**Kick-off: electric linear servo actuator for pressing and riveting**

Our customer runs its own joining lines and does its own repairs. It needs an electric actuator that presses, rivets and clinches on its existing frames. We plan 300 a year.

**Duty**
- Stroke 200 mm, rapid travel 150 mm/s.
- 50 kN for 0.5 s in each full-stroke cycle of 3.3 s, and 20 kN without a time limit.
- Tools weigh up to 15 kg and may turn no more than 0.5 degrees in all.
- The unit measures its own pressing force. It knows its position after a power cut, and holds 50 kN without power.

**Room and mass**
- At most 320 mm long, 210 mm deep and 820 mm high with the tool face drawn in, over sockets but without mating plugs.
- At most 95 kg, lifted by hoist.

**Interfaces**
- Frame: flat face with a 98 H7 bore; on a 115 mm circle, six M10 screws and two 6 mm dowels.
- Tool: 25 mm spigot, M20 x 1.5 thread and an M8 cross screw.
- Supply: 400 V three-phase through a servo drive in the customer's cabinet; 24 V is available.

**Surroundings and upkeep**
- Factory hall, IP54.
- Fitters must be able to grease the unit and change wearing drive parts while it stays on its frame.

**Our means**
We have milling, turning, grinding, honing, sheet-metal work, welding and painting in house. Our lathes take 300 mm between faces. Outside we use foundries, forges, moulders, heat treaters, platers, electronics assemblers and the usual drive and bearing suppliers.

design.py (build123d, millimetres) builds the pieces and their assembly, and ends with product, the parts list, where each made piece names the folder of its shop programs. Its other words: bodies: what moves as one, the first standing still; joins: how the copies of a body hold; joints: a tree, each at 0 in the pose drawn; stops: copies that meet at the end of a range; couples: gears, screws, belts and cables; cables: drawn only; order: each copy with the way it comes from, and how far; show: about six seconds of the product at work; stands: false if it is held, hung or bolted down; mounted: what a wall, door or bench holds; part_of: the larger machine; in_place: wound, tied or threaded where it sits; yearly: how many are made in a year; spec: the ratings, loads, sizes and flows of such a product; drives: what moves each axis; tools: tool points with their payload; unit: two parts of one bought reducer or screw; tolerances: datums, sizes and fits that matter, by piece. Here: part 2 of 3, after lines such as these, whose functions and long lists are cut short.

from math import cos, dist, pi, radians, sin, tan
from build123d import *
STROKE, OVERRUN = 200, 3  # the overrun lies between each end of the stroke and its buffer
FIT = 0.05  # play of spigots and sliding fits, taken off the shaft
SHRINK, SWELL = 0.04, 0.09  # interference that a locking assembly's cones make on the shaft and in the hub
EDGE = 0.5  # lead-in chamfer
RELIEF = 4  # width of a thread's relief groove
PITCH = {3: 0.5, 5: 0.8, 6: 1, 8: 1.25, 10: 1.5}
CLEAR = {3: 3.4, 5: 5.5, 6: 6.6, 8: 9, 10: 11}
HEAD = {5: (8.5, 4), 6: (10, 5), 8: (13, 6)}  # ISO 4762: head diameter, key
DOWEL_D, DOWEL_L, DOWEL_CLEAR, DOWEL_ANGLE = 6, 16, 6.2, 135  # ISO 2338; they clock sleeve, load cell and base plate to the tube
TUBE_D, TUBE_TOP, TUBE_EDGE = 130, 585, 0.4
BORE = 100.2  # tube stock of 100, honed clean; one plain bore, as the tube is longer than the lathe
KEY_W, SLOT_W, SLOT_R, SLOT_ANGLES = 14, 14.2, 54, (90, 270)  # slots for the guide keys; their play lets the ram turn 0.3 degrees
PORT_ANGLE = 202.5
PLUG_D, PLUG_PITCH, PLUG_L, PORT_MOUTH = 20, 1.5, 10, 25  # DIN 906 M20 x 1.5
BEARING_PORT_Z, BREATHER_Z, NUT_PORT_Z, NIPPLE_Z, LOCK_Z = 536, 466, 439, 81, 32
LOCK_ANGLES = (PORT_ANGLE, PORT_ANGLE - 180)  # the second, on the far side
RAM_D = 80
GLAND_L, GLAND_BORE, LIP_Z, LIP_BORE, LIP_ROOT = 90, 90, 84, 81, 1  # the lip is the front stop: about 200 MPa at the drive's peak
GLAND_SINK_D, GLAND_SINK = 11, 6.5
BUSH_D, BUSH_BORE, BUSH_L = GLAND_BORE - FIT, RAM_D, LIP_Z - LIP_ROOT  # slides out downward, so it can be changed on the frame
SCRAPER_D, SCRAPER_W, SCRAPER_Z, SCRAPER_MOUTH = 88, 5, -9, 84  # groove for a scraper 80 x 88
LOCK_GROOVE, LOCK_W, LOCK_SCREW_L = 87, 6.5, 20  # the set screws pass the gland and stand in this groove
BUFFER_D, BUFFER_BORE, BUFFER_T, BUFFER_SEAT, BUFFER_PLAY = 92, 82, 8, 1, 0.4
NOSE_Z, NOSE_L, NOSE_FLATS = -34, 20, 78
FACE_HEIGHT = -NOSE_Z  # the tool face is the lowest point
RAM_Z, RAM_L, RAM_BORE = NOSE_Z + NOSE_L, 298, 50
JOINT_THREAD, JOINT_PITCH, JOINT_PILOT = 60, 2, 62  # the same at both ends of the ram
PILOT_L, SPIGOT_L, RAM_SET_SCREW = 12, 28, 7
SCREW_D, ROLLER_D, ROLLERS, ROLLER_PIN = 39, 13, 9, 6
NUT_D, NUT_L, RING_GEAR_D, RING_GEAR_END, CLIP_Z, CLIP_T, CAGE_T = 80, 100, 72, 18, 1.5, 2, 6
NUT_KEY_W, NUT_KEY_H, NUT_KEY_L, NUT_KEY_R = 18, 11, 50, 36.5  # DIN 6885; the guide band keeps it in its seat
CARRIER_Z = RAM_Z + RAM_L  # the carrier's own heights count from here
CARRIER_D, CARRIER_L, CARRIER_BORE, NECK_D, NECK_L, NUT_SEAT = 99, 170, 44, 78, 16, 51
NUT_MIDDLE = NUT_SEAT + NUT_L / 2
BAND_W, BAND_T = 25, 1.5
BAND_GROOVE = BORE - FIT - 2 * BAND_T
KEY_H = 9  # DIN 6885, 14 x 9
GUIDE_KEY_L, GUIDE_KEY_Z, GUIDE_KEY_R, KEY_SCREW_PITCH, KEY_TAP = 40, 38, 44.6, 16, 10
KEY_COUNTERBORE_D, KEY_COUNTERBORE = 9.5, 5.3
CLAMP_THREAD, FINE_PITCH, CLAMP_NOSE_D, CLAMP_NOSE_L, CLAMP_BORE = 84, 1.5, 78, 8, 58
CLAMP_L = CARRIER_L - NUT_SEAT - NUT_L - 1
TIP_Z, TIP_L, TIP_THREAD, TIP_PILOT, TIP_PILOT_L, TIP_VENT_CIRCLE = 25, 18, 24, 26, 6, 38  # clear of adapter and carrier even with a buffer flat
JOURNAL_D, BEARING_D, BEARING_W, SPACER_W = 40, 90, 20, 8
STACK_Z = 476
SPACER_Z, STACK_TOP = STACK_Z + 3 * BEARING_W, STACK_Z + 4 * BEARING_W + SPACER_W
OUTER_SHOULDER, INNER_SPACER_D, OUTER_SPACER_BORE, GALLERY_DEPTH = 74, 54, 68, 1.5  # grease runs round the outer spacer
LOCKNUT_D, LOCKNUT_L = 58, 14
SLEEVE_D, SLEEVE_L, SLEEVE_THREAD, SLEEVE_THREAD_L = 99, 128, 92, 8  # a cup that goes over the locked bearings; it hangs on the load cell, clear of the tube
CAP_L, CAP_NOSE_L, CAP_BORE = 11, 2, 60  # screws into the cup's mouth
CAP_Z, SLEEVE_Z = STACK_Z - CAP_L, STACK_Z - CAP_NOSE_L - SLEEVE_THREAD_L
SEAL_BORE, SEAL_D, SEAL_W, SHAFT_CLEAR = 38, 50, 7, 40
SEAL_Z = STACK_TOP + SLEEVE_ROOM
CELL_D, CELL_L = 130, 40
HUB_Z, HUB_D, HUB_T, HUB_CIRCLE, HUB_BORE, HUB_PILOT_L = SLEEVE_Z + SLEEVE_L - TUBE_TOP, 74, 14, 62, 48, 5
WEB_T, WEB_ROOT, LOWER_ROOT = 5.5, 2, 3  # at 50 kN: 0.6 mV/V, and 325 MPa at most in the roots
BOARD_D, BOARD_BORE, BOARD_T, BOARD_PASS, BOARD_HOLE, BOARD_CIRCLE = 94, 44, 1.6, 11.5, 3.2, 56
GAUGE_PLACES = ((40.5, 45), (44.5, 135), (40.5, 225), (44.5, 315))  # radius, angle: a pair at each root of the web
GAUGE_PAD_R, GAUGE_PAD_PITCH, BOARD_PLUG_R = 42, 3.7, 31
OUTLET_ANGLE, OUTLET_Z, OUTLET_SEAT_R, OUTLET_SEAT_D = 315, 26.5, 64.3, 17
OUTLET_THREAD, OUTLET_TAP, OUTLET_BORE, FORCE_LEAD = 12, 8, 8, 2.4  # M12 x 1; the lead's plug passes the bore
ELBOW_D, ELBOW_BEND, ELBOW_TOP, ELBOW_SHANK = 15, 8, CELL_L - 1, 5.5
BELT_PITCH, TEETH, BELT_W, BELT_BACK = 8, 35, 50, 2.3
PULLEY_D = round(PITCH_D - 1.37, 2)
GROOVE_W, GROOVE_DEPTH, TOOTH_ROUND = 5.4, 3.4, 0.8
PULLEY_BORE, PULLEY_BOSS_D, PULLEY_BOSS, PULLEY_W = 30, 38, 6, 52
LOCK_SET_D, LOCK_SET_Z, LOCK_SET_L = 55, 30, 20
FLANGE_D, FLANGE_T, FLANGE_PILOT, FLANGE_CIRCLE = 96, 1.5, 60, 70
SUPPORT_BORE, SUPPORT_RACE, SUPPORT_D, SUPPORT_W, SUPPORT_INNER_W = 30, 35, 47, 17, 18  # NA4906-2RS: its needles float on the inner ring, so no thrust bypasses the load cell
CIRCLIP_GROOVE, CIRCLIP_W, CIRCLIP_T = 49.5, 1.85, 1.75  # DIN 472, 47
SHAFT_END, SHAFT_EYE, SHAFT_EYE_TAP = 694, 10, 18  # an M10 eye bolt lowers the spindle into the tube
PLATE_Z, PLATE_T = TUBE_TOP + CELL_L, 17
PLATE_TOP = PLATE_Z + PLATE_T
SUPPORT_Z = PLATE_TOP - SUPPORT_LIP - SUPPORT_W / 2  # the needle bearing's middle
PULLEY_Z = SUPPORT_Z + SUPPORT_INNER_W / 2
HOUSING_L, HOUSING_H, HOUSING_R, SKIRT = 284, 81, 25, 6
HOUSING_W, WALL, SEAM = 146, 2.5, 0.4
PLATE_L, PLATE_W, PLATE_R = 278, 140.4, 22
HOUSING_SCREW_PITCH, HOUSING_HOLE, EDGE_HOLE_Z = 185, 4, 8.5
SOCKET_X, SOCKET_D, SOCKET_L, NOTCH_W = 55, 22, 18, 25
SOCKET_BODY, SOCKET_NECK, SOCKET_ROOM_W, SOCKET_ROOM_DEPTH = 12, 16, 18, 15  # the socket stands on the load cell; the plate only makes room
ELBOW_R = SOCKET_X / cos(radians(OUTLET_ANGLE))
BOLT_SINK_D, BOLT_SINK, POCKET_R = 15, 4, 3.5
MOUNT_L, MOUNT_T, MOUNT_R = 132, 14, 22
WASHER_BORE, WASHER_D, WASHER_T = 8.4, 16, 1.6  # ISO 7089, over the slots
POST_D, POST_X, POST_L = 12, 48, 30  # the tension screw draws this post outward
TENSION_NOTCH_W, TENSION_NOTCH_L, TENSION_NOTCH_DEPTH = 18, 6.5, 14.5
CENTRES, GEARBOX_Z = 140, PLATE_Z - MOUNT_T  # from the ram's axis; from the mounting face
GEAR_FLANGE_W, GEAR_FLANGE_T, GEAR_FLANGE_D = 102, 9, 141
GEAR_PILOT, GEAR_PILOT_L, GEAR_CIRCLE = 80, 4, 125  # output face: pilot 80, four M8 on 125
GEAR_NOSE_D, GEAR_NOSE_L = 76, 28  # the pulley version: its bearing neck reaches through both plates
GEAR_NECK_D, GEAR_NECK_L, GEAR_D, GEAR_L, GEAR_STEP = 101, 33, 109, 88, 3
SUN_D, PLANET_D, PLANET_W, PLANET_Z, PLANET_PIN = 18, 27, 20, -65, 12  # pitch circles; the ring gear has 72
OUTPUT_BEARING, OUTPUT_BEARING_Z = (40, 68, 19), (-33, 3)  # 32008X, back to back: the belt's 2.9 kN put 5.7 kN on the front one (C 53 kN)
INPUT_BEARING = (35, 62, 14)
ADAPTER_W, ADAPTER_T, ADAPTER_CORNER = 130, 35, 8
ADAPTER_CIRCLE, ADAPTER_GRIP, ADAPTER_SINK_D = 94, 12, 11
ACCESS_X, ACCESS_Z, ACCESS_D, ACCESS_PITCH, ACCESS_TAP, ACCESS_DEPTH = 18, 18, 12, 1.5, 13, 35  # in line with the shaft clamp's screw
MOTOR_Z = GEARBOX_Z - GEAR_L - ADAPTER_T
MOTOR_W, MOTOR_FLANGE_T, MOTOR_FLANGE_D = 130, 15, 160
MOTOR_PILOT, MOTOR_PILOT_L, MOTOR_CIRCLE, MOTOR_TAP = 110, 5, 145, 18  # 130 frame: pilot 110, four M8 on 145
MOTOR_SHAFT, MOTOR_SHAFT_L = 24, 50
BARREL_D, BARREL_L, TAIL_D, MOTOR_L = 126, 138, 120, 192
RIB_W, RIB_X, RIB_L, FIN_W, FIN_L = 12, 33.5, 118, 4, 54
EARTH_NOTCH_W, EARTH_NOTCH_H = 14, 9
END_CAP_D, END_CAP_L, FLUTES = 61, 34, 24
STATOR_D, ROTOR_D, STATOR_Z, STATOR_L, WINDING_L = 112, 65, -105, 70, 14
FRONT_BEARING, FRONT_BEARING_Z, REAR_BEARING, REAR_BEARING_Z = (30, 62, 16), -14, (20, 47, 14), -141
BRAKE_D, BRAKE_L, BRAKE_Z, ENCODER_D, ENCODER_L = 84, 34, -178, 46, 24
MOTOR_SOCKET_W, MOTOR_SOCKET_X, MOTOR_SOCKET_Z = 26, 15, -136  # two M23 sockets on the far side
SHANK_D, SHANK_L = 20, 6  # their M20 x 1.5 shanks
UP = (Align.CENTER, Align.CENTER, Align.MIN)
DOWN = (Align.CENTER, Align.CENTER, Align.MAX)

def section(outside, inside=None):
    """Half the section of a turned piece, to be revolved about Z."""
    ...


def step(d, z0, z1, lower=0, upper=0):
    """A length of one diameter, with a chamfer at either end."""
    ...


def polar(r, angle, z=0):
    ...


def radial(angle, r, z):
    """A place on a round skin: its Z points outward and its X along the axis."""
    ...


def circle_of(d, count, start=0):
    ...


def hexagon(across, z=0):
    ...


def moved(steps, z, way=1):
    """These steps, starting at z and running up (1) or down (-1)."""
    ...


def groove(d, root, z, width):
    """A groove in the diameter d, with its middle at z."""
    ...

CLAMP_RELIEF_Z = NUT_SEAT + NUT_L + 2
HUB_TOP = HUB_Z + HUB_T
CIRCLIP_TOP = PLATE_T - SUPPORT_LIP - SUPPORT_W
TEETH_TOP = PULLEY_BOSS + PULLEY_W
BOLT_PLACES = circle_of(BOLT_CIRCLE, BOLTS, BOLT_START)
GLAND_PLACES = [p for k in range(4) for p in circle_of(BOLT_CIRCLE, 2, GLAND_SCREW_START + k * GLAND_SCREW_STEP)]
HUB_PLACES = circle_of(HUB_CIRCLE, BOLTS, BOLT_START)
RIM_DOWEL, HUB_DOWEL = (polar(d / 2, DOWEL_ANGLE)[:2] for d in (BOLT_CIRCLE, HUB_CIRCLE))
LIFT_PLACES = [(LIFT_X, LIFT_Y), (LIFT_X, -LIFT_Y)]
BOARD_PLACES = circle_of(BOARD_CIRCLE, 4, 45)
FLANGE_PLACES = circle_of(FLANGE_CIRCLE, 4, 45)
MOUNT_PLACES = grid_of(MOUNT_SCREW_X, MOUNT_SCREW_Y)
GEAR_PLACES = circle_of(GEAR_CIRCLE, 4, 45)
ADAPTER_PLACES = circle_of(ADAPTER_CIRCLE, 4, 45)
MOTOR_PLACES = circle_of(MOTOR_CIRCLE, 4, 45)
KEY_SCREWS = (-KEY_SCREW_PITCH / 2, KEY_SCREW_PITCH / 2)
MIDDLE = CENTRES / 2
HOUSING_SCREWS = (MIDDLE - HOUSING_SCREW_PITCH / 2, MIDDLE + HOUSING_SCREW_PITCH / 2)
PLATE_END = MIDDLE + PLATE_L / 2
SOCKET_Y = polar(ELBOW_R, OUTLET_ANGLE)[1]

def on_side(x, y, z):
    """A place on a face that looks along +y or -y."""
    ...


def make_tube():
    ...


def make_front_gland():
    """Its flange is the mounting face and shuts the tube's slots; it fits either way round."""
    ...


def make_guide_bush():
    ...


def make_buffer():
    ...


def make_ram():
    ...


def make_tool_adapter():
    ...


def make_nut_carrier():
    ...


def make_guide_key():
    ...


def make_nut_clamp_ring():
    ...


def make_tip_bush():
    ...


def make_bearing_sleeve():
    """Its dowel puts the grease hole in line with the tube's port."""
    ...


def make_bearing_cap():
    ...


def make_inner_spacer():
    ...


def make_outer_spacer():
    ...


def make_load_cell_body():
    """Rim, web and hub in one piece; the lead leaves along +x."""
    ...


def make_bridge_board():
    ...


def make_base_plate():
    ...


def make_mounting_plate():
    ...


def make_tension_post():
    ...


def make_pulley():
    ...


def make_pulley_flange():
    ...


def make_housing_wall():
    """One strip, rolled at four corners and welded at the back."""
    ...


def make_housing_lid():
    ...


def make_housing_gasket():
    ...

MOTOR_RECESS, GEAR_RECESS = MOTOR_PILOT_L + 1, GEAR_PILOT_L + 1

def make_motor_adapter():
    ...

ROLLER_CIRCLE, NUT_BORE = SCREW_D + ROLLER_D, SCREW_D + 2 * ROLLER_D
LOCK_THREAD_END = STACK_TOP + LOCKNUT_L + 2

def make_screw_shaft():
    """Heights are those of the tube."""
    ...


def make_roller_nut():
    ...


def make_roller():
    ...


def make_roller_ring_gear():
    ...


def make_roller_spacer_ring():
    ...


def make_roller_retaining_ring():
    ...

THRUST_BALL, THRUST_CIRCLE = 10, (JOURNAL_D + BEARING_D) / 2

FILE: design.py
def make_thrust_bearing_inner():
    """With its balls. As drawn it carries a shaft that pushes up."""
    half = BEARING_W / 2
    with BuildPart() as inner:
        revolve(section([(THRUST_CIRCLE - 2, 0, EDGE), (THRUST_CIRCLE - 2, half - 4.5), (THRUST_CIRCLE - 9, half), (THRUST_CIRCLE - 9, BEARING_W, EDGE)],
                        step(JOURNAL_D, 0, BEARING_W, 1, 1)), Axis.Z)
        with Locations((0, 0, half)), PolarLocations(THRUST_CIRCLE / 2, 18, 10):
            Sphere(THRUST_BALL / 2)
    return inner.part


def make_thrust_bearing_outer():
    half = BEARING_W / 2
    with BuildPart() as outer:
        revolve(section(step(BEARING_D, 0, BEARING_W, 1, 1),
                        [(OUTER_SHOULDER, 0), (OUTER_SHOULDER, half), (THRUST_CIRCLE + 2, half + 4.5), (THRUST_CIRCLE + 2, BEARING_W)]), Axis.Z)
        with Locations((0, 0, half)):
            Torus(THRUST_CIRCLE / 2, THRUST_BALL / 2 + FIT, mode=Mode.SUBTRACT)
    return outer.part


def make_support_bearing_inner():
    half = SUPPORT_INNER_W / 2
    with BuildPart() as inner:
        revolve(section(step(SUPPORT_RACE, -half, half, 0.3, 0.3), step(SUPPORT_BORE, -half, half, 0.3, 0.3)), Axis.Z)
    return inner.part


def make_support_bearing_outer():
    """With its needles and its two seals."""
    half, needle, seal = SUPPORT_W / 2, 3, 2
    race = SUPPORT_RACE + 2 * needle
    end = [*step(SUPPORT_RACE + 0.1, -half, seal - half), (race, seal - half)]
    with BuildPart() as outer:
        revolve(section(step(SUPPORT_D, -half, half, 0.3, 0.3), [*end, *moved(end, 0, -1)]), Axis.Z)
        with PolarLocations((race - needle + FIT) / 2, 24):
            Cylinder(needle / 2, SUPPORT_W - 2 * seal - 1)
    return outer.part


def make_circlip():
    with BuildPart() as clip:
        with BuildSketch():
            Circle(CIRCLIP_GROOVE / 2)
            with Locations((1, 0)):
                Circle(CIRCLIP_GROOVE / 2 - 3.4, mode=Mode.SUBTRACT)
            with PolarLocations(CIRCLIP_GROOVE / 2 - 3.3, 2, -20, 80):  # lugs for the pliers
                Circle(3)
                Circle(1.25, mode=Mode.SUBTRACT)
            Rectangle(CIRCLIP_GROOVE, 10, align=(Align.MIN, Align.CENTER), mode=Mode.SUBTRACT)
        extrude(amount=-CIRCLIP_T)
    return clip.part


def make_unit_bearing(bore, d, width):
    """A ball bearing inside the motor or the gearbox."""
    circle, ball = (bore + d) / 2, 0.3 * (d - bore)
    with BuildPart() as bearing:
        revolve(section(step(circle - 0.6 * ball, 0, width), step(bore + FIT, 0, width)), Axis.Z)
        revolve(section(step(d, 0, width), step(circle + 0.6 * ball, 0, width)), Axis.Z)
        with Locations((0, 0, width / 2)), PolarLocations(circle / 2, 9, 20):
            Sphere(ball / 2)
    return bearing.part


def make_taper_bearing(bore, d, width):
    """A tapered roller bearing of the gearbox; the cup's broad face lies on z = 0."""
    circle, roller, lean = (bore + d) / 2, 6, 14
    rise = width * tan(radians(lean))
    with BuildPart() as bearing:
        revolve(section([(circle - roller - rise + 0.4, 0), (circle - roller + rise + 0.4, width)], step(bore + FIT, 0, width)), Axis.Z)
        revolve(section(step(d, 0, width), [(circle + roller - rise - 0.4, 0), (circle + roller + rise - 0.4, width)]), Axis.Z)
        with Locations((0, 0, width / 2)), PolarLocations(circle / 2, 16):
            Cylinder(roller / 2, width - 6, rotation=(0, lean, 0))
    return bearing.part


# ================================================================ gearbox, bought
RING_D, PLANET_CIRCLE = SUN_D + 2 * PLANET_D, SUN_D + PLANET_D
CLAMP_HUB_D, CLAMP_HUB_Z, CLAMP_SEAT_Y = 52, -GEAR_L - ADAPTER_T + MOTOR_RECESS + 3, 7
CLAMP_SCREW_Z = -GEAR_L - ADAPTER_T + ACCESS_Z


def make_gearbox_case():
    (shaft, bearing_d, width), (rear, front), input_top = OUTPUT_BEARING, OUTPUT_BEARING_Z, INPUT_BEARING[2] - GEAR_L
    with BuildPart() as case:
        with BuildSketch():
            Rectangle(GEAR_FLANGE_W, GEAR_FLANGE_W)
            Circle(GEAR_FLANGE_D / 2, mode=Mode.INTERSECT)
            with Locations(*GEAR_PLACES):
                Circle(CLEAR[8] / 2, mode=Mode.SUBTRACT)
        extrude(amount=-GEAR_FLANGE_T)
        revolve(section([*step(GEAR_PILOT - 0.03, -GEAR_L - GEAR_PILOT_L, -GEAR_L, lower=EDGE), *step(GEAR_D, -GEAR_L, -GEAR_NECK_L - GEAR_STEP),
                         *step(GEAR_NECK_D, -GEAR_NECK_L, -1), *step(GEAR_PILOT - 0.03, -1, MOUNT_T - 1, upper=EDGE),
                         *step(GEAR_NOSE_D, MOUNT_T - 1, GEAR_NOSE_L, upper=1)]), Axis.Z)
        revolve(section([*step(INPUT_BEARING[0] + 1, -GEAR_L - GEAR_PILOT_L, -GEAR_L), *step(INPUT_BEARING[1], -GEAR_L, input_top),
                         *step(RING_D, input_top, rear - 1), *step(bearing_d, rear - 1, rear + width), *step(bearing_d - 8, rear + width, front),
                         *step(bearing_d, front, GEAR_NOSE_L - 2), *step(shaft + 0.4, GEAR_NOSE_L - 2, GEAR_NOSE_L)]), Axis.Z, mode=Mode.SUBTRACT)
        with Locations((0, 0, -GEAR_L)), Locations(*ADAPTER_PLACES):
            Cylinder(3, 12, align=UP, mode=Mode.SUBTRACT)
    return case.part


def make_gearbox_output():
    """Shaft, planet carrier and planet pins."""
    carrier_z, shoulder = PLANET_Z + PLANET_W + 1, PULLEY_Z - GEARBOX_Z
    with BuildPart() as output:
        revolve(section([*step(RING_D - 6, carrier_z, carrier_z + 8), *step(OUTPUT_BEARING[0] + 8, carrier_z + 8, OUTPUT_BEARING_Z[0]),
                         *step(OUTPUT_BEARING[0], OUTPUT_BEARING_Z[0], shoulder, upper=EDGE), *step(PULLEY_BORE, shoulder, SHAFT_END - GEARBOX_Z, upper=1)]), Axis.Z)
        with Locations((0, 0, carrier_z)), PolarLocations(PLANET_CIRCLE / 2, 3):
            Cylinder(PLANET_PIN / 2, PLANET_W + 2, align=DOWN)
    return output.part


def make_gearbox_planet():
    with BuildPart() as planet:
        revolve(section(step(PLANET_D - 0.1, 0, PLANET_W, EDGE, EDGE), step(PLANET_PIN, 0, PLANET_W)), Axis.Z)
    return planet.part


def make_gearbox_sun():
    """With its slit clamping hub for the motor's shaft."""
    floor = -GEAR_L - ADAPTER_T + MOTOR_SHAFT_L + 2
    with BuildPart() as sun:
        revolve(section([*step(CLAMP_HUB_D, CLAMP_HUB_Z, -GEAR_L - GEAR_RECESS - 2, 1, 1), *step(INPUT_BEARING[0], -GEAR_L - GEAR_RECESS - 2, PLANET_Z - 4),
                         *step(SUN_D, PLANET_Z - 4, PLANET_Z + PLANET_W, upper=EDGE)],
                        [*step(MOTOR_SHAFT, CLAMP_HUB_Z, floor, lower=EDGE), (0, floor), (0, PLANET_Z + PLANET_W)]), Axis.Z)
        with Locations((0, 0, CLAMP_HUB_Z)):
            Box(CLAMP_HUB_D, 2, 22, align=(Align.MIN, Align.CENTER, Align.MIN), mode=Mode.SUBTRACT)
        with Locations(on_side(ACCESS_X, CLAMP_SEAT_Y, CLAMP_SCREW_Z)):
            Cylinder(ADAPTER_SINK_D / 2, CLAMP_HUB_D, align=UP, mode=Mode.SUBTRACT)
            Cylinder(CLEAR[6] / 2, CLAMP_SEAT_Y, align=DOWN, mode=Mode.SUBTRACT)
            Cylinder(3, CLAMP_HUB_D, align=DOWN, mode=Mode.SUBTRACT)
    return sun.part


# ================================================================ servo motor, bought
MOTOR_ROOM_Z = REAR_BEARING_Z + REAR_BEARING[2] + 2


def make_motor_housing():
    with BuildPart() as housing:
        with BuildSketch():
            Rectangle(MOTOR_W, MOTOR_W)
            Circle(MOTOR_FLANGE_D / 2, mode=Mode.INTERSECT)
            with Locations(*MOTOR_PLACES):
                Circle(CLEAR[8] / 2, mode=Mode.SUBTRACT)
        extrude(amount=-MOTOR_FLANGE_T)
        revolve(section([(TAIL_D, -MOTOR_L, 1.5), *step(BARREL_D, -BARREL_L, -1), *step(MOTOR_PILOT - 0.03, -1, MOTOR_PILOT_L, upper=1)]), Axis.Z)
        with BuildSketch(Plane.XY.offset(-MOTOR_FLANGE_T)):  # two ribs on each side
            with PolarLocations(0, 4), Locations((-RIB_X, 0), (RIB_X, 0)):
                Rectangle(RIB_W, MOTOR_W / 2, align=(Align.CENTER, Align.MAX))
        extrude(amount=MOTOR_FLANGE_T - RIB_L)
        with Locations((-RIB_X, 0, -RIB_L)):  # the front left rib runs on to the tail
            Box(RIB_W, MOTOR_W / 2, MOTOR_L - RIB_L, align=(Align.CENTER, Align.MAX, Align.MAX))
        with BuildSketch(Plane.XZ):  # and the right one runs out in a fin
            Polygon((RIB_X - FIN_W / 2, -RIB_L), (RIB_X - 0.5, -RIB_L - FIN_L), (RIB_X + 0.5, -RIB_L - FIN_L), (RIB_X + FIN_W / 2, -RIB_L), align=None)
        extrude(amount=MOTOR_W / 2 - 10)
        with Locations((-RIB_X, -MOTOR_W / 2, 0)):
            Cylinder(EARTH_NOTCH_W / 2, EARTH_NOTCH_H, align=DOWN, mode=Mode.SUBTRACT)
        with Locations((0, 0, MOTOR_SOCKET_Z)):  # pad for the sockets
            Box(2 * MOTOR_SOCKET_X + MOTOR_SOCKET_W, MOTOR_W / 2, MOTOR_SOCKET_W + 4, align=(Align.CENTER, Align.MIN, Align.CENTER))
        revolve(section([*step(END_CAP_D - 6, -MOTOR_L, -MOTOR_L + 4), *step(STATOR_D - 4, -MOTOR_L + 4, BRAKE_Z + BRAKE_L),
                         *step(REAR_BEARING[1], BRAKE_Z + BRAKE_L, MOTOR_ROOM_Z), *step(STATOR_D, MOTOR_ROOM_Z, FRONT_BEARING_Z),
                         *step(FRONT_BEARING[1], FRONT_BEARING_Z, FRONT_BEARING_Z + FRONT_BEARING[2]),
                         *step(FRONT_BEARING[0] + 0.4, FRONT_BEARING_Z + FRONT_BEARING[2], MOTOR_PILOT_L)]), Axis.Z, mode=Mode.SUBTRACT)
        with Locations((0, 30, MOTOR_SOCKET_Z)):  # way for the leads
            Box(2 * MOTOR_SOCKET_X + 14, MOTOR_W / 2 - 30 - SHANK_L - 2, MOTOR_SOCKET_W - 2, align=(Align.CENTER, Align.MIN, Align.CENTER), mode=Mode.SUBTRACT)
        with Locations(*(on_side(x, MOTOR_W / 2, MOTOR_SOCKET_Z) for x in (-MOTOR_SOCKET_X, MOTOR_SOCKET_X))):
            Hole(SHANK_D / 2, 2 * SHANK_L)
    return housing.part


def make_motor_stator():
    top = STATOR_Z + STATOR_L
    with BuildPart() as stator:
        revolve(section([*step(STATOR_D - 10, STATOR_Z - WINDING_L, STATOR_Z, lower=4), *step(STATOR_D, STATOR_Z, top), *step(STATOR_D - 10, top, top + WINDING_L, upper=4)],
                        [*step(ROTOR_D + 7, STATOR_Z - WINDING_L, STATOR_Z, lower=4), *step(ROTOR_D + 1, STATOR_Z, top), *step(ROTOR_D + 7, top, top + WINDING_L, upper=4)]), Axis.Z)
    return stator.part


def make_motor_rotor():
    rear_top = REAR_BEARING_Z + REAR_BEARING[2]
    with BuildPart() as rotor:
        revolve(section([*step(8, -MOTOR_L - ENCODER_L + 4, BRAKE_Z), *step(REAR_BEARING[0], BRAKE_Z, rear_top), *step(26, rear_top, STATOR_Z),
                         *step(ROTOR_D, STATOR_Z, STATOR_Z + STATOR_L), *step(36, STATOR_Z + STATOR_L, FRONT_BEARING_Z),
                         *step(FRONT_BEARING[0], FRONT_BEARING_Z, MOTOR_PILOT_L), *step(MOTOR_SHAFT, MOTOR_PILOT_L, MOTOR_SHAFT_L, upper=1)]), Axis.Z)
    return rotor.part


def make_motor_brake():
    """Magnet body, armature and pressure plate."""
    with BuildPart() as brake:
        revolve(section([(BRAKE_D, 0), *groove(BRAKE_D, BRAKE_D - 14, 6, 4), (BRAKE_D, BRAKE_L)], step(REAR_BEARING[0] + 0.4, 0, BRAKE_L)), Axis.Z)
    return brake.part


def make_motor_encoder():
    with BuildPart() as encoder:
        revolve(section(step(ENCODER_D, -ENCODER_L, 0, lower=1), [(0, -ENCODER_L), (0, 3 - ENCODER_L), *step(8.2, 3 - ENCODER_L, 0)]), Axis.Z)
        Box(END_CAP_D - 6.5, 8, 1, align=UP)  # torque arm
        Cylinder(4.1, 1, align=UP, mode=Mode.SUBTRACT)
    return encoder.part


def make_encoder_cap():
    with BuildPart() as cap:
        revolve(section(step(END_CAP_D, -END_CAP_L, 0, lower=1.5), [(0, -END_CAP_L), (0, 3 - END_CAP_L), *step(END_CAP_D - 6, 3 - END_CAP_L, 0)]), Axis.Z)
        with PolarLocations(END_CAP_D / 2 + 0.8, FLUTES, 180 / FLUTES):
            Cylinder(2, END_CAP_L, align=DOWN, mode=Mode.SUBTRACT)
    return cap.part


def make_motor_socket():
    """M23, angled, with a head that swivels: its foot lies on z = 0 and its mouth looks along -y."""
    w = MOTOR_SOCKET_W
    with BuildPart() as socket:
        with BuildSketch():
            RectangleRounded(w, w, 3)
        extrude(amount=3)
        Box(w - 4, w - 4, w + 4, align=UP)
        fillet(socket.edges().group_by(Axis.Z)[-1], 5)
        with BuildSketch(Plane.XZ):
            with Locations((0, w / 2 + 4)):
                Circle(11.5)
        extrude(amount=w + 8)
        with BuildSketch(Plane.XZ.offset(w + 8)):
            with Locations((0, w / 2 + 4)):
                Circle(10)
                with PolarLocations(6, 8):
                    Circle(1, mode=Mode.SUBTRACT)
        extrude(amount=-12, mode=Mode.SUBTRACT)
        Cylinder(SHANK_D / 2, SHANK_L, align=DOWN)
        Cylinder(SHANK_D / 2 - 2, 4 * SHANK_L, mode=Mode.SUBTRACT)
    return socket.part


# ================================================================ other bought parts
def make_belt():
    inner, tooth = PULLEY_D / 2 + 0.02, GROOVE_W - 0.3
    seat = PULLEY_D / 2 - GROOVE_DEPTH + 0.15 + 0.6 * tooth  # middle of a tooth, from the pitch line's centre
    turn, run = 360 / TEETH, [(k + 0.25) * BELT_PITCH for k in range(TEETH // 2 + 1)]
    with BuildPart() as belt:
        with BuildSketch():
            with Locations((MIDDLE, 0)):
                SlotCenterToCenter(CENTRES, 2 * (inner + BELT_BACK))
                SlotCenterToCenter(CENTRES, 2 * inner, mode=Mode.SUBTRACT)
            wrapped = range(-(TEETH // 4), TEETH // 4 + 1)
            with Locations(*(Location((x, 0), a + k * turn) * Location((seat, 0)) for x, a in ((0, 180), (CENTRES, 0)) for k in wrapped),
                           *(Location((x, y * seat), 90) for x in run for y in (-1, 1))):
                SlotOverall(1.2 * tooth, tooth)
            with Locations((MIDDLE, 0)):
                SlotCenterToCenter(CENTRES, 2 * (inner + BELT_BACK), mode=Mode.INTERSECT)
        extrude(amount=BELT_W)
    return belt.part


def make_locking_assembly():
    """As tightened: six M6 screws draw two cones together, which shrink one ring onto the shaft and swell the other into the hub."""
    with BuildPart() as lock:
        revolve(section(step(LOCK_SET_D + SWELL, 0, LOCK_SET_L - 3, lower=EDGE), step(PULLEY_BORE - SHRINK, 0, LOCK_SET_L - 3, lower=EDGE)), Axis.Z)
        revolve(section(step(LOCK_SET_D - 2, 1, LOCK_SET_L), step(PULLEY_BORE + 2, 1, LOCK_SET_L)), Axis.Z)
        with Locations((0, 0, LOCK_SET_L)), PolarLocations((LOCK_SET_D + PULLEY_BORE) / 4, 6):
            add(make_cap_screw(6, 6))
    return lock.part


def make_locknut():
    with BuildPart() as nut:
        revolve(section(step(LOCKNUT_D, 0, LOCKNUT_L, 1.5, EDGE), step(JOURNAL_D, 0, LOCKNUT_L, EDGE, EDGE)), Axis.Z)
        with PolarLocations(LOCKNUT_D / 2, 4):
            Box(5, 6, LOCKNUT_L, align=UP, mode=Mode.SUBTRACT)
    return nut.part


def make_guide_band():
    with BuildPart() as band:
        with BuildSketch():
            Circle(BAND_GROOVE / 2 + BAND_T)
            Circle(BAND_GROOVE / 2, mode=Mode.SUBTRACT)
            Rectangle(BORE, 3, align=(Align.MAX, Align.CENTER), mode=Mode.SUBTRACT)
        extrude(amount=BAND_W / 2 - 0.1, both=True)
    return band.part


def make_scraper():
    with BuildPart() as scraper:
        revolve(section([(RAM_D + 1.5, -2.5), (SCRAPER_MOUTH - 0.4, -1), (SCRAPER_MOUTH - 0.4, 0), *step(SCRAPER_D, 0, SCRAPER_W)],
                        [*step(RAM_D - 1, -1.8, -0.3), (RAM_D + 1.5, 1.5), (RAM_D + 1.5, SCRAPER_W)]), Axis.Z)
    return scraper.part


def make_shaft_seal():
    with BuildPart() as seal:
        revolve(section([(SEAL_D - 3, SEAL_W - 1.5), (SEAL_D - 3, 0), (SEAL_D, 0, EDGE), (SEAL_D, SEAL_W)],
                        [(SEAL_BORE + 3, SEAL_W - 1.5), (SEAL_BORE + 3, 1), (SEAL_BORE + 1, 1), (SEAL_BORE - 0.4, 2), (SEAL_BORE + 1, 4), (SEAL_BORE + 1, SEAL_W)]), Axis.Z)
    return seal.part


def make_parallel_key(width, height, length):
    with BuildPart() as key:
        with BuildSketch():
            SlotOverall(length, width)
        extrude(amount=height)
        chamfer(key.edges().filter_by(Plane.XY), 0.4)
    return key.part


def make_strain_gauge():
    with BuildPart() as gauge:
        Box(3, 6, 0.3, align=UP)
    return gauge.part


def make_cable_elbow():
    """Its male thread points to -z, and its female one along +x."""
    rise, reach = ELBOW_R - OUTLET_SEAT_R, ELBOW_TOP - OUTLET_Z
    with BuildPart() as elbow:
        with Locations((0, 0, rise)):
            Box(ELBOW_D, ELBOW_D, ELBOW_D)
        fillet(elbow.edges(), 1)
        Cylinder(OUTLET_THREAD / 2, OUTLET_TAP - 2, align=DOWN)
        Cylinder(ELBOW_D / 2 - 1, rise, align=UP)
        extrude(hexagon(ELBOW_D - 1), amount=4)  # the swivel's nut
        with BuildSketch(Plane.YZ), Locations((0, rise)):
            Circle(ELBOW_D / 2 - 0.2)
        extrude(amount=reach)
        with Locations(Location((reach, 0, rise), (0, 90, 0))):
            Hole(OUTLET_THREAD / 2, ELBOW_SHANK + 1.5)
        with BuildLine(Plane.XZ) as way:
            FilletPolyline((0, -OUTLET_TAP), (0, rise), (reach, rise), radius=ELBOW_BEND)
        with BuildSketch(Plane.XY.offset(-OUTLET_TAP)):
            Circle(OUTLET_BORE / 2)
        sweep(path=way.line, mode=Mode.SUBTRACT)
    return elbow.part


def make_force_socket():
    """Angled, with a head that swivels: its foot lies on z = 0 and its mouth looks along -y."""
    height, reach = CELL_L + EDGE_HOLE_Z - ELBOW_TOP, PLATE_W / 2 + SOCKET_Y + EDGE
    mouth, floor = SOCKET_L - EDGE, SOCKET_L - 6
    head = Plane((0, -reach, height), x_dir=(1, 0, 0), z_dir=(0, -1, 0))
    with BuildPart() as socket:
        revolve(section([*step(OUTLET_THREAD, -ELBOW_SHANK, 0, lower=EDGE), *step(SOCKET_BODY, 0, height + SOCKET_BODY / 2, upper=2)]), Axis.Z)
        extrude(hexagon(ELBOW_D - 1), amount=3)
        revolve(head * section([*step(SOCKET_BODY - 1, -reach, 0), *step(SOCKET_NECK, 0, 2), *step(SOCKET_D, 2, 5, upper=EDGE), *step(SOCKET_D - 3, 5, 7),
                                *step(SOCKET_D, 7, mouth, EDGE, 3.5)], [(0, -reach), (0, floor), *step(11, floor, mouth, upper=1)]), Axis(head.origin, head.z_dir))
        with Locations(head.offset(floor)):
            with PolarLocations(3.2, 6):
                Cylinder(0.5, 4, align=UP)
            with Locations((0, 5.2)):  # key
                Box(1.6, 1.6, 4, align=UP)
        Cylinder(OUTLET_BORE / 2, 2 * ELBOW_SHANK + 2, mode=Mode.SUBTRACT)
    return socket.part


def make_dowel():
    with BuildPart() as dowel:
        revolve(section(step(DOWEL_D, 0, DOWEL_L, 0.6, 0.6)), Axis.Z)
    return dowel.part


def make_plug(d, length, key):
    """A socket set screw or screw plug, down from z = 0."""
    with BuildPart() as plug:
        revolve(section(step(d, -length, 0, lower=0.6)), Axis.Z)
        extrude(hexagon(key), amount=-min(0.5 * d, 0.5 * length), mode=Mode.SUBTRACT)
    return plug.part


def make_grease_nipple():
    with BuildPart() as nipple:
        revolve(section([*step(6, -5.5, 0, lower=EDGE), *step(4.5, 0, 5), (6.5, 6.5), (6.5, 7.5), (4, 9.5)]), Axis.Z)
        extrude(hexagon(7), amount=3)
        Hole(0.75)
    return nipple.part


def make_cap_screw(d, length):
    head, key = HEAD[d]
    with BuildPart() as screw:
        revolve(section([*step(d, -length, 0, lower=EDGE), *step(head, 0, d, upper=d / 12)]), Axis.Z)
        extrude(hexagon(key, d), amount=-0.55 * d, mode=Mode.SUBTRACT)
    return screw.part


def make_washer():
    with BuildPart() as washer:
        revolve(section(step(WASHER_D, 0, WASHER_T), step(WASHER_BORE, 0, WASHER_T)), Axis.Z)
    return washer.part


def make_button_screw():
    with BuildPart() as screw:
        revolve(section([*step(3, -6, 0, lower=0.35), *step(5.7, 0, 0.3), (4.9, 0.9), (2.6, 1.65)]), Axis.Z)
        extrude(hexagon(2, 1.65), amount=-1.1, mode=Mode.SUBTRACT)
    return screw.part


# ================================================================ assembly
def at(z, x=0, y=0, turn=0):
    return Location((x, y, FACE_HEIGHT + z), turn)


def spot(place, x=0, y=0, z=0):
    return [round(v, 2) for v in (place * Location((x, y, z))).position]


OVER = Location((0, 0, 0), (180, 0, 0))
FRAME = at(0)
ON_CARRIER, ON_NUT = at(CARRIER_Z), at(CARRIER_Z + NUT_SEAT)
NUT_ENDS = (ON_NUT, ON_NUT * Location((0, 0, NUT_L)) * OVER)
THRUST_PLACES = [*(at(STACK_Z + k * BEARING_W) for k in range(3)), at(STACK_TOP) * OVER]
ON_CELL, ON_PLATE = at(TUBE_TOP, turn=OUTLET_ANGLE), at(PLATE_Z)
ON_GEARBOX, ON_MOTOR = at(GEARBOX_Z, CENTRES), at(MOTOR_Z, CENTRES)
ON_PULLEYS = (at(PULLEY_Z, turn=180), at(PULLEY_Z, CENTRES))
ON_FLANGES = [p * face for p in ON_PULLEYS for face in (Location((0, 0, PULLEY_BOSS)) * OVER, Location((0, 0, TEETH_TOP)))]
ON_MOTOR_SOCKETS = [ON_MOTOR * Plane((x, MOTOR_W / 2, MOTOR_SOCKET_Z), x_dir=(-1, 0, 0), z_dir=(0, 1, 0)).location for x in (-MOTOR_SOCKET_X, MOTOR_SOCKET_X)]
ON_SOCKET = at(TUBE_TOP + ELBOW_TOP, SOCKET_X, SOCKET_Y)
DOWEL_PLACES = [at(z - DOWEL_L / 2, *p) for z, p in ((SLEEVE_Z + SLEEVE_L, HUB_DOWEL), (TUBE_TOP, RIM_DOWEL), (PLATE_Z, RIM_DOWEL))]

if __name__ == "__main__":
    buffer, guide_key, pulley, flange, lock = make_buffer(), make_guide_key(), make_pulley(), make_pulley_flange(), make_locking_assembly()
    roller, ring_gear, spacer_ring, clip = make_roller(), make_roller_ring_gear(), make_roller_spacer_ring(), make_roller_retaining_ring()
    inner, outer, planet, gauge = make_thrust_bearing_inner(), make_thrust_bearing_outer(), make_gearbox_planet(), make_strain_gauge()
    output_bearing, motor_socket, dowel = make_taper_bearing(*OUTPUT_BEARING), make_motor_socket(), make_dowel()
    m3, m5x12, m6x20, m6x25 = make_button_screw(), make_cap_screw(5, 12), make_cap_screw(6, 20), make_cap_screw(6, 25)
    m8x20, m8x30, m8x70, washer = make_cap_screw(8, 20), make_cap_screw(8, 30), make_cap_screw(8, 70), make_washer()
    m6x8, lock_screw, m8x8, port_plug = make_plug(6, 8, 3), make_plug(6, LOCK_SCREW_L, 3), make_plug(8, 8, 4), make_plug(PLUG_D, PLUG_L, 10)
    assembly = Compound(children=[
        FRAME * make_tube(),  # Tube-1
        FRAME * make_front_gland(),  # Front gland-1
        *[at(GLAND_SINK, *p) * OVER * m6x20 for p in GLAND_PLACES],  # Gland screw
        FRAME * make_guide_bush(),  # Guide bush-1
        *[FRAME * radial(a, LOCK_GROOVE / 2 + LOCK_SCREW_L, LOCK_Z) * lock_screw for a in LOCK_ANGLES],  # Bush set screw, thread lock
        at(SCRAPER_Z) * make_scraper(),  # Scraper-1
        at(GLAND_L - BUFFER_SEAT) * buffer,  # Buffer-1
        at(CAP_Z - BUFFER_T) * buffer,  # Buffer-2
        *[FRAME * radial(PORT_ANGLE, TUBE_D / 2 - 2.5, z) * port_plug for z in (BEARING_PORT_Z, NUT_PORT_Z)],  # Port plug
        FRAME * radial(PORT_ANGLE, TUBE_D / 2 - 2, BREATHER_Z) * make_plug(8, 8, 4),  # Breather-1
        FRAME * radial(PORT_ANGLE, TUBE_D / 2 - 4, NIPPLE_Z) * make_grease_nipple(),  # Grease nipple-1
        at(RAM_Z) * make_ram(),  # Ram-1
        at(NOSE_Z) * make_tool_adapter(),  # Tool adapter-1
        *[ON_CARRIER * radial(a, (JOINT_PILOT - FIT) / 2 + 8, -RAM_SET_SCREW) * m6x8 for a in (0, 180)],  # Ram set screw, thread lock
        ON_CARRIER * make_nut_carrier(),  # Nut carrier-1
        *[ON_CARRIER * radial(a, GUIDE_KEY_R, GUIDE_KEY_Z) * guide_key for a in SLOT_ANGLES],  # Guide key
        *[ON_CARRIER * radial(a, GUIDE_KEY_R + KEY_H - KEY_COUNTERBORE, GUIDE_KEY_Z + s) * m5x12 for a in SLOT_ANGLES for s in KEY_SCREWS],  # Key screw, thread lock
        at(CARRIER_Z + NUT_MIDDLE) * make_guide_band(),  # Guide band-1
        ON_CARRIER * radial(0, NUT_KEY_R, NUT_MIDDLE) * make_parallel_key(NUT_KEY_W, NUT_KEY_H, NUT_KEY_L),  # Nut key-1
        at(CARRIER_Z + NUT_SEAT + NUT_L) * make_nut_clamp_ring(),  # Nut clamp ring-1
        ON_NUT * make_roller_nut(),  # Roller nut-1
        *[ON_NUT * Location(p) * roller for p in circle_of(ROLLER_CIRCLE, ROLLERS)],  # Roller
        *[end * ring_gear for end in NUT_ENDS],  # Roller ring gear
        *[end * spacer_ring for end in NUT_ENDS],  # Roller spacer ring
        *[end * clip for end in NUT_ENDS],  # Roller retaining ring
        FRAME * make_screw_shaft(),  # Screw shaft-1
        at(TIP_Z) * make_tip_bush(),  # Tip bush-1
        at(SLEEVE_Z) * make_bearing_sleeve(),  # Bearing sleeve-1
        *[place * inner for place in THRUST_PLACES],  # Thrust bearing inner
        *[place * outer for place in THRUST_PLACES],  # Thrust bearing outer
        at(SPACER_Z) * make_inner_spacer(),  # Inner spacer-1
        at(SPACER_Z) * make_outer_spacer(),  # Outer spacer-1
        at(STACK_TOP) * make_locknut(),  # Locknut-1
        at(CAP_Z) * make_bearing_cap(),  # Bearing cap-1
        at(SEAL_Z) * make_shaft_seal(),  # Shaft seal-1
        *[place * dowel for place in DOWEL_PLACES],  # Dowel
        ON_CELL * make_load_cell_body(),  # Load cell body-1
        *[ON_CELL * Location(polar(r, a, HUB_Z + WEB_T), a) * gauge for r, a in GAUGE_PLACES],  # Strain gauge
        ON_CELL * Location((0, 0, HUB_TOP)) * make_bridge_board(),  # Bridge board-1
        *[ON_CELL * Location((*p, HUB_TOP + BOARD_T)) * m3 for p in BOARD_PLACES],  # Board screw, thread lock
        *[ON_CELL * Location((*p, HUB_TOP)) * m6x25 for p in HUB_PLACES],  # Hub screw
        ON_CELL * radial(0, OUTLET_SEAT_R, OUTLET_Z) * make_cable_elbow(),  # Cable elbow-1
        ON_PLATE * make_base_plate(),  # Base plate-1
        *[at(PLATE_TOP - BOLT_SINK, *p) * m8x70 for p in BOLT_PLACES],  # Tube screw

        *[at(PLATE_TOP - EDGE, *p) * m8x8 for p in LIFT_PLACES],  # Lifting hole plug
        ON_SOCKET * make_force_socket(),  # Force socket-1
        at(SUPPORT_Z) * make_support_bearing_inner(),  # Support bearing inner-1
        at(SUPPORT_Z) * make_support_bearing_outer(),  # Support bearing outer-1
        at(PLATE_Z + CIRCLIP_TOP + CIRCLIP_T - CIRCLIP_W) * make_circlip(),  # Circlip-1
        ON_GEARBOX * make_mounting_plate(),  # Mounting plate-1
        *[ON_GEARBOX * Location((*p, -WASHER_T)) * washer for p in MOUNT_PLACES],  # Plate washer
        *[ON_GEARBOX * Location((*p, -WASHER_T)) * OVER * m8x30 for p in MOUNT_PLACES],  # Plate screw
        at(GEARBOX_Z, CENTRES + POST_X) * make_tension_post(),  # Tension post-1
        ON_PLATE * radial(0, PLATE_END - TENSION_NOTCH_L, EDGE_HOLE_Z) * m6x20,  # Tension screw, thread lock-1
        ON_GEARBOX * make_gearbox_case(),  # Gearbox case-1
        ON_GEARBOX * make_gearbox_output(),  # Gearbox output-1
        *[ON_GEARBOX * Location((*p, PLANET_Z)) * planet for p in circle_of(PLANET_CIRCLE, 3)],  # Gearbox planet
        ON_GEARBOX * make_gearbox_sun(),  # Gearbox sun-1
        at(GEARBOX_Z + OUTPUT_BEARING_Z[0] + OUTPUT_BEARING[2], CENTRES) * OVER * output_bearing,  # Gearbox output bearing-1
        at(GEARBOX_Z + OUTPUT_BEARING_Z[1], CENTRES) * output_bearing,  # Gearbox output bearing-2
        at(GEARBOX_Z - GEAR_L, CENTRES) * make_unit_bearing(*INPUT_BEARING),  # Gearbox input bearing-1
        *[ON_GEARBOX * Location((*p, -GEAR_FLANGE_T)) * OVER * m8x20 for p in GEAR_PLACES],  # Gearbox screw
        ON_MOTOR * make_motor_adapter(),  # Motor adapter-1
        *[ON_MOTOR * Location((*p, ADAPTER_T - ADAPTER_GRIP)) * OVER * m6x20 for p in ADAPTER_PLACES],  # Adapter screw
        ON_GEARBOX * on_side(ACCESS_X, CLAMP_SEAT_Y, CLAMP_SCREW_Z) * m6x20,  # Clamp screw-1
        ON_MOTOR * on_side(ACCESS_X, ADAPTER_W / 2 - 0.5, ACCESS_Z) * make_plug(ACCESS_D, PLUG_L, 6),  # Access plug-1
        ON_MOTOR * make_motor_housing(),  # Motor housing-1
        ON_MOTOR * make_motor_stator(),  # Motor stator-1
        ON_MOTOR * make_motor_rotor(),  # Motor rotor-1
        at(MOTOR_Z + FRONT_BEARING_Z, CENTRES) * make_unit_bearing(*FRONT_BEARING),  # Motor front bearing-1
        at(MOTOR_Z + REAR_BEARING_Z, CENTRES) * make_unit_bearing(*REAR_BEARING),  # Motor rear bearing-1
        at(MOTOR_Z + BRAKE_Z, CENTRES) * make_motor_brake(),  # Motor brake-1
        at(MOTOR_Z - MOTOR_L, CENTRES) * make_motor_encoder(),  # Motor encoder-1
        at(MOTOR_Z - MOTOR_L, CENTRES) * make_encoder_cap(),  # Encoder cap-1
        ON_MOTOR_SOCKETS[0] * motor_socket,  # Power socket-1
        ON_MOTOR_SOCKETS[1] * motor_socket,  # Encoder socket-1
        *[ON_MOTOR * Location((*p, -MOTOR_FLANGE_T)) * OVER * m8x30 for p in MOTOR_PLACES],  # Motor screw
        *[place * pulley for place in ON_PULLEYS],  # Pulley
        *[place * Location((0, 0, LOCK_SET_Z)) * lock for place in ON_PULLEYS],  # Locking assembly
        *[place * flange for place in ON_FLANGES],  # Pulley flange
        *[place * Location((*p, FLANGE_T)) * m3 for place in ON_FLANGES for p in FLANGE_PLACES],  # Flange screw, thread lock
        at(PULLEY_Z + PULLEY_BOSS + (PULLEY_W - BELT_W) / 2) * make_belt(),  # Toothed belt-1
        at(PLATE_TOP, MIDDLE) * make_housing_gasket(),  # Housing gasket-1
        ON_PLATE * make_housing_wall(),  # Housing wall-1
        at(PLATE_Z + HOUSING_H - WALL, MIDDLE) * make_housing_lid(),  # Housing lid-1
        *[ON_PLATE * on_side(x, y, EDGE_HOLE_Z) * m3 for y in (-HOUSING_W / 2, HOUSING_W / 2) for x in HOUSING_SCREWS],  # Housing screw, thread lock
    ])


# ================================================================ product
def copies(name, last, first=1):
    return [f"{name}-{k}" for k in range(first, last + 1)]


def thread(male, d, pitch, z0, z1, x=0, y=0):
    return {"male": male, "d": d, "pitch": pitch, "from": [x, y, z0], "to": [x, y, z1]}


def made(name, material, finish, **more):
    return {name: {"folder": name.lower().replace(" ", "_"), "material": material, "finish": finish, **more}}


def bought(name, sold_as, finish, grams, material="steel", **more):
    return {name: {"bought": sold_as, "finish": finish, "grams": grams, "material": material, **more}}


def screw(name, size):
    return {name: {"bought": size, "finish": "blackened steel"}}


def held(datums, *features):
    return {"general": "ISO 2768-mK", "datums": datums, "features": list(features)}


def fit(d, z, size, ra=0.8):
    """A round seat that runs true with the piece's datums."""
    return {"at": [d / 2, 0, z], "size": size, "position": 0.04, "ra": ra}


def level(x, z, within):
    return {"at": [x, 0, z], "place": within}


def put(names, way, travel):
    return {"put": [names] if isinstance(names, str) else names, "from": [round(v, 4) for v in way], "travel": travel}


def via(place, point, heading):
    start, ahead = Vector(spot(place, *point)), Vector(spot(place, *(Vector(point) + Vector(heading) * 100)))
    return ["frame", list(start), [round(v, 3) for v in (ahead - start).normalized()]]


def lead(d, finish, *points):
    return {"d": d, "finish": finish, "through": list(points)}


def gauge_lead(r, angle, side):
    place, y = ON_CELL * Location((0, 0, 0), angle), side * GAUGE_PAD_PITCH / 2
    return lead(0.4, "copper", via(place, (r, y, HUB_Z + WEB_T + 0.3), ABOVE), via(place, (GAUGE_PAD_R, y, HUB_TOP), ABOVE))


BLUE, BLACK = "#1f86d8 paint", "#2b2b2d paint"
MOTOR = "AC servo motor, 130 frame, 400 V 3 kW, 9.5 N m rated, 28.5 N m peak, 4500 rpm at most, with PTC thermal protector, 24 V brake 16 N m and multi-turn absolute encoder"
GEARBOX = "planetary gearbox 5:1, one stage, 160 N m, under 8 arcmin, pulley version with long bearing neck and tapered rollers, output shaft 30, 6 kN radial"
ROLLER_SCREW = "planetary roller screw 39 x 10, five starts, with nut 80 x 100, grease hole and finished ends"
THRUST_BEARING = "angular contact ball bearing 40TAC90, 40 x 90 x 20, 60 degrees"
SUPPORT_BEARING = "needle roller bearing NA4906-2RS, 30 x 47 x 18"
ABOVE, BELOW, FRONT, BACK, RIGHT, LEFT = (0, 0, 1), (0, 0, -1), (0, -1, 0), (0, 1, 0), (1, 0, 0), (-1, 0, 0)
PORT_SIDE = polar(1, PORT_ANGLE)
NUT_PARTS = ["Roller nut-1", *copies("Roller", ROLLERS), *copies("Roller ring gear", 2), *copies("Roller spacer ring", 2), *copies("Roller retaining ring", 2)]
GEARBOX_PARTS = ["Gearbox case-1", "Gearbox output-1", "Gearbox sun-1", *copies("Gearbox planet", 3), *copies("Gearbox output bearing", 2), "Gearbox input bearing-1"]
MOTOR_PARTS = ["Motor housing-1", "Motor stator-1", "Motor rotor-1", "Motor front bearing-1", "Motor rear bearing-1", "Motor brake-1",
               "Motor encoder-1", "Encoder cap-1"]


def pulley_parts(k):
    return [f"Pulley-{k}", f"Locking assembly-{k}", *copies("Pulley flange", 2 * k, 2 * k - 1), *copies("Flange screw, thread lock", 8 * k, 8 * k - 7)]


def thrust_bearing(k):
    return put([f"Thrust bearing inner-{k}", f"Thrust bearing outer-{k}"], ABOVE, 240)


product = {
    "name": "Electric servo press actuator, 50 kN, 200 mm stroke",
    "yearly": 300,
    "pieces": {
        **made("Tube", "steel C45", BLUE, inside="ground steel"),
        **made("Front gland", "steel C45", BLUE, inside="steel"),
        **made("Guide bush", "phosphor bronze", "#cdb47a metal"),
        **made("Buffer", "rubber NBR", "black rubber"),
        **made("Ram", "alloy steel 42CrMo4", "chrome", threads=[
            thread(False, JOINT_THREAD, JOINT_PITCH, PILOT_L + 1, SPIGOT_L + 1), thread(False, JOINT_THREAD, JOINT_PITCH, RAM_L - PILOT_L - 1, RAM_L - SPIGOT_L - 1)]),
        **made("Tool adapter", "alloy steel 42CrMo4", "chrome", threads=[thread(True, JOINT_THREAD, JOINT_PITCH, NOSE_L + PILOT_L + RELIEF, NOSE_L + SPIGOT_L)]),
        **made("Nut carrier", "alloy steel 42CrMo4", "steel", threads=[
            thread(True, JOINT_THREAD, JOINT_PITCH, -PILOT_L - RELIEF, -SPIGOT_L), thread(False, CLAMP_THREAD, FINE_PITCH, CLAMP_RELIEF_Z + RELIEF, CARRIER_L)]),
        **made("Guide key", "phosphor bronze", "bronze"),
        **made("Nut clamp ring", "steel C45", "blackened steel", threads=[thread(True, CLAMP_THREAD, FINE_PITCH, CLAMP_NOSE_L, CLAMP_L)]),
        **made("Tip bush", "phosphor bronze", "bronze"),
        **made("Bearing sleeve", "alloy steel 42CrMo4", "steel", threads=[thread(False, SLEEVE_THREAD, FINE_PITCH, 0, SLEEVE_THREAD_L)]),
        **made("Bearing cap", "alloy steel 42CrMo4", "steel", threads=[thread(True, SLEEVE_THREAD, FINE_PITCH, 0, CAP_L - CAP_NOSE_L)]),
        **made("Inner spacer", "steel C45", "steel"),
        **made("Outer spacer", "steel C45", "steel"),
        **made("Load cell body", "alloy steel 42CrMo4", "nickel"),
        **made("Bridge board", "FR4", "green"),
        **made("Base plate", "structural steel S355", "zinc steel"),
        **made("Mounting plate", "structural steel S355", "nickel"),
        **made("Tension post", "steel C45", "blackened steel"),
        **made("Pulley", "aluminium 7075-T6", "grey anodised aluminium"),
        **made("Pulley flange", "steel DC01", "zinc steel"),
        **made("Housing wall", "aluminium 5052-H32", BLUE),
        **made("Housing lid", "aluminium 5052-H32", BLUE),
        **made("Housing gasket", "foam", "black foam"),
        **made("Motor adapter", "aluminium 6061-T6", "aluminium"),
        **bought("Screw shaft", ROLLER_SCREW, "steel", 5800, threads=[
            thread(True, TIP_THREAD, FINE_PITCH, TIP_Z, TIP_Z + TIP_L - TIP_PILOT_L - 3), thread(True, JOURNAL_D, FINE_PITCH, STACK_TOP - 3, LOCK_THREAD_END),
            thread(False, SHAFT_EYE, PITCH[SHAFT_EYE], SHAFT_END, SHAFT_END - SHAFT_EYE_TAP)]),
        **bought("Roller nut", ROLLER_SCREW, "steel", 1100),
        **bought("Roller", ROLLER_SCREW, "steel", 85),
        **bought("Roller ring gear", ROLLER_SCREW, "blackened steel", 85),
        **bought("Roller spacer ring", ROLLER_SCREW, "steel", 80),
        **bought("Roller retaining ring", ROLLER_SCREW, "blackened steel", 20),
        **bought("Thrust bearing inner", THRUST_BEARING, "steel", 290),
        **bought("Thrust bearing outer", THRUST_BEARING, "steel", 360),
        **bought("Support bearing inner", SUPPORT_BEARING, "steel", 36),
        **bought("Support bearing outer", SUPPORT_BEARING, "steel", 80),
        **bought("Circlip", "circlip DIN 472 47 x 1.75", "blackened steel", 6, "spring steel", flexible=True),
        **bought("Locknut", "precision locknut ZM40, M40 x 1.5, with locking pads", "blackened steel", 140, threads=[thread(False, JOURNAL_D, FINE_PITCH, 0, LOCKNUT_L)]),
        **bought("Gearbox case", GEARBOX, BLACK, 3550, threads=[thread(False, 6, 1, -GEAR_L, 12 - GEAR_L, *p) for p in ADAPTER_PLACES]),
        **bought("Gearbox output", GEARBOX, "steel", 1200),
        **bought("Gearbox planet", GEARBOX, "steel", 70),
        **bought("Gearbox sun", GEARBOX, "steel", 400, threads=[
            {"male": False, "d": 6, "pitch": 1, "from": [ACCESS_X, -1, CLAMP_SCREW_Z], "to": [ACCESS_X, -18, CLAMP_SCREW_Z]}]),
        **bought("Gearbox output bearing", GEARBOX, "steel", 270),
        **bought("Gearbox input bearing", GEARBOX, "steel", 155),
        **bought("Motor housing", MOTOR, BLACK, 2900, "aluminium", threads=[
            {"male": False, "d": SHANK_D, "pitch": FINE_PITCH, "from": [x, MOTOR_W / 2, MOTOR_SOCKET_Z], "to": [x, MOTOR_W / 2 - SHANK_L - 2, MOTOR_SOCKET_Z]}
            for x in (-MOTOR_SOCKET_X, MOTOR_SOCKET_X)]),
        **bought("Motor stator", MOTOR, "copper", 3900),
        **bought("Motor rotor", MOTOR, "steel", 2400),
        **bought("Motor front bearing", MOTOR, "steel", 200),
        **bought("Motor rear bearing", MOTOR, "steel", 105),
        **bought("Motor brake", MOTOR, "zinc steel", 1150),
        **bought("Motor encoder", MOTOR, "grey plastic", 90, "aluminium"),
        **bought("Encoder cap", MOTOR, "#1c1c1e paint", 65, "aluminium"),
        **bought("Power socket", "M23 power inlet socket, angled, 6 poles, keyed, 630 V 30 A", "nickel", 90, "zinc", threads=[thread(True, SHANK_D, FINE_PITCH, 0, -SHANK_L)]),
        **bought("Encoder socket", "M23 signal socket, angled, 12 poles, keyed, 160 V 7 A", "nickel", 90, "zinc", threads=[thread(True, SHANK_D, FINE_PITCH, 0, -SHANK_L)]),
        **bought("Toothed belt", "toothed belt 560-8M-50, 8 mm pitch, polyurethane with steel cords", "black rubber", 170, "rubber"),
        **bought("Locking assembly", "keyless locking assembly 30 x 55 with six M6 screws, 500 N m", "blackened steel", 270),
        **bought("Guide band", "guide band 25 x 1.5, bronze-filled PTFE, split", "#6b4a2b plastic", 35, "PTFE", flexible=True),
        **bought("Scraper", "rod scraper seal 80 x 88 x 5, polyurethane", "#1c1c1e rubber", 7, "TPU"),
        **bought("Shaft seal", "radial shaft seal 38 x 50 x 7, NBR", "black rubber", 10, "rubber NBR"),
        **bought("Nut key", "parallel key DIN 6885 A 18 x 11 x 50", "steel", 72),
        **bought("Strain gauge", "foil strain gauge 350 ohm, 10 V", "#c8781e plastic", 0.01, "polyimide"),
        **bought("Cable elbow", "swivelling elbow M12 x 1, male and female, 90 degrees, bore 8", "#1c1c1e paint", 30, "brass", threads=[
            thread(True, OUTLET_THREAD, 1, 0, 2 - OUTLET_TAP),
            {"male": False, "d": OUTLET_THREAD, "pitch": 1, "from": [ELBOW_TOP - OUTLET_Z, 0, ELBOW_R - OUTLET_SEAT_R],
             "to": [ELBOW_TOP - OUTLET_Z - ELBOW_SHANK - 1.5, 0, ELBOW_R - OUTLET_SEAT_R]}]),
        **bought("Force socket", "angled swivelling socket, 6 poles, keyed, 30 V 2 A, shank M12 x 1, with a lead and JST GH plug", "#55555a metal", 55, "brass",
                 threads=[thread(True, OUTLET_THREAD, 1, 0, -ELBOW_SHANK)]),
        **bought("Port plug", "screw plug DIN 906 M20 x 1.5", "#176cb0 paint", 21, threads=[thread(True, PLUG_D, PLUG_PITCH, 0, -PLUG_L)]),
        **bought("Access plug", "screw plug DIN 906 M12 x 1.5", "blackened steel", 7, threads=[thread(True, ACCESS_D, ACCESS_PITCH, 0, -PLUG_L)]),
        **bought("Breather", "sintered breather vent plug M8 x 1", "#176cb0 paint", 3, "brass", threads=[thread(True, 8, 1, 0, -8)]),
        **bought("Grease nipple", "grease nipple DIN 71412 A M6", "zinc steel", 3, threads=[thread(True, 6, 1, 0, -5.5)]),
        "Dowel": {"bought": "ISO2338 6x16", "finish": "steel"},
        **screw("Gland screw", "ISO4762 M6x20"),
        **screw("Lifting hole plug", "ISO4026 M8x8"),
        **screw("Bush set screw, thread lock", "ISO4026 M6x20"),
        **screw("Ram set screw, thread lock", "ISO4026 M6x8"),
        **screw("Key screw, thread lock", "ISO4762 M5x12"),
        **screw("Hub screw", "ISO4762 M6x25"),
        **screw("Adapter screw", "ISO4762 M6x20"),
        **screw("Clamp screw", "ISO4762 M6x20"),
        **screw("Tension screw, thread lock", "ISO4762 M6x20"),
        **screw("Gearbox screw", "ISO4762 M8x20"),
        **screw("Plate washer", "ISO7089 M8"),
        **screw("Plate screw", "ISO4762 M8x30"),
        **screw("Motor screw", "ISO4762 M8x30"),
        **screw("Tube screw", "ISO4762 M8x70"),
        **screw("Board screw, thread lock", "ISO7380 M3x6"),
        **screw("Flange screw, thread lock", "ISO7380 M3x6"),
        **screw("Housing screw, thread lock", "ISO7380 M3x6"),
    },
    "bodies": {
        "frame": ["Tube-1"],
        "ram": ["Ram-1", "Tool adapter-1", "Nut carrier-1", "Nut clamp ring-1", "Nut key-1", "Guide band-1", *NUT_PARTS,
                *copies("Ram set screw, thread lock", 2), *copies("Guide key", 2), *copies("Key screw, thread lock", 4)],
        "screw": ["Screw shaft-1", "Tip bush-1", "Inner spacer-1", "Locknut-1", "Support bearing inner-1", *copies("Thrust bearing inner", 4), *pulley_parts(1)],
        "output": ["Gearbox output-1", *copies("Gearbox planet", 3), *pulley_parts(2)],
        "rotor": ["Motor rotor-1", "Gearbox sun-1", "Clamp screw-1"],
    },
    "joins": [
        ["Guide bush-1", "Front gland-1", "clamp"],  # by its two set screws
        ["Scraper-1", "Guide bush-1", "snap"],
        ["Buffer-1", "Front gland-1", "glue"],
        ["Buffer-2", "Bearing cap-1", "glue"],
        ["Shaft seal-1", "Bearing sleeve-1", "press"],
        ["Circlip-1", "Base plate-1", "snap"],
        *[[dowel, host, "press"] for dowel, host in zip(copies("Dowel", 3), ("Bearing sleeve-1", "Tube-1", "Base plate-1"))],
        ["Bearing cap-1", "Bearing sleeve-1", "glue"],  # these four are screwed, with thread lock that a spanner undoes
        ["Nut clamp ring-1", "Nut carrier-1", "glue"],
        ["Tip bush-1", "Screw shaft-1", "glue"],
        ["Tool adapter-1", "Ram-1", "glue"],
        *[[ring, "Screw shaft-1", "press"] for ring in ("Support bearing inner-1", *copies("Thrust bearing inner", 4))],
        *[[gauge, "Load cell body-1", "glue"] for gauge in copies("Strain gauge", 4)],
        ["Locking assembly-1", "Screw shaft-1", "press"],  # these four grips are made by tightening cones, which take up the fit and come off again
        ["Locking assembly-1", "Pulley-1", "press"],
        ["Locking assembly-2", "Gearbox output-1", "press"],
        ["Locking assembly-2", "Pulley-2", "press"],
        ["Gearbox sun-1", "Motor rotor-1", "clamp"],
        ["Housing lid-1", "Housing wall-1", "weld"],  # TIG, all round and down the wall's seam; the bead is dressed flush
        ["Housing gasket-1", "Base plate-1", "glue"],
    ],
    "joints": [
        {"name": "ram", "type": "slide", "on": "frame", "moves": "ram", "at": spot(FRAME, z=BUSH_L / 2), "axis": BELOW, "range": [-OVERRUN, STROKE + OVERRUN]},
        {"name": "screw", "type": "hinge", "on": "frame", "moves": "screw", "at": spot(at(STACK_Z + 2 * BEARING_W)), "axis": ABOVE},
        {"name": "output", "type": "hinge", "on": "frame", "moves": "output", "at": spot(ON_GEARBOX, z=OUTPUT_BEARING_Z[1]), "axis": ABOVE},
        {"name": "rotor", "type": "hinge", "on": "frame", "moves": "rotor", "at": spot(ON_MOTOR, z=FRONT_BEARING_Z), "axis": ABOVE},
    ],
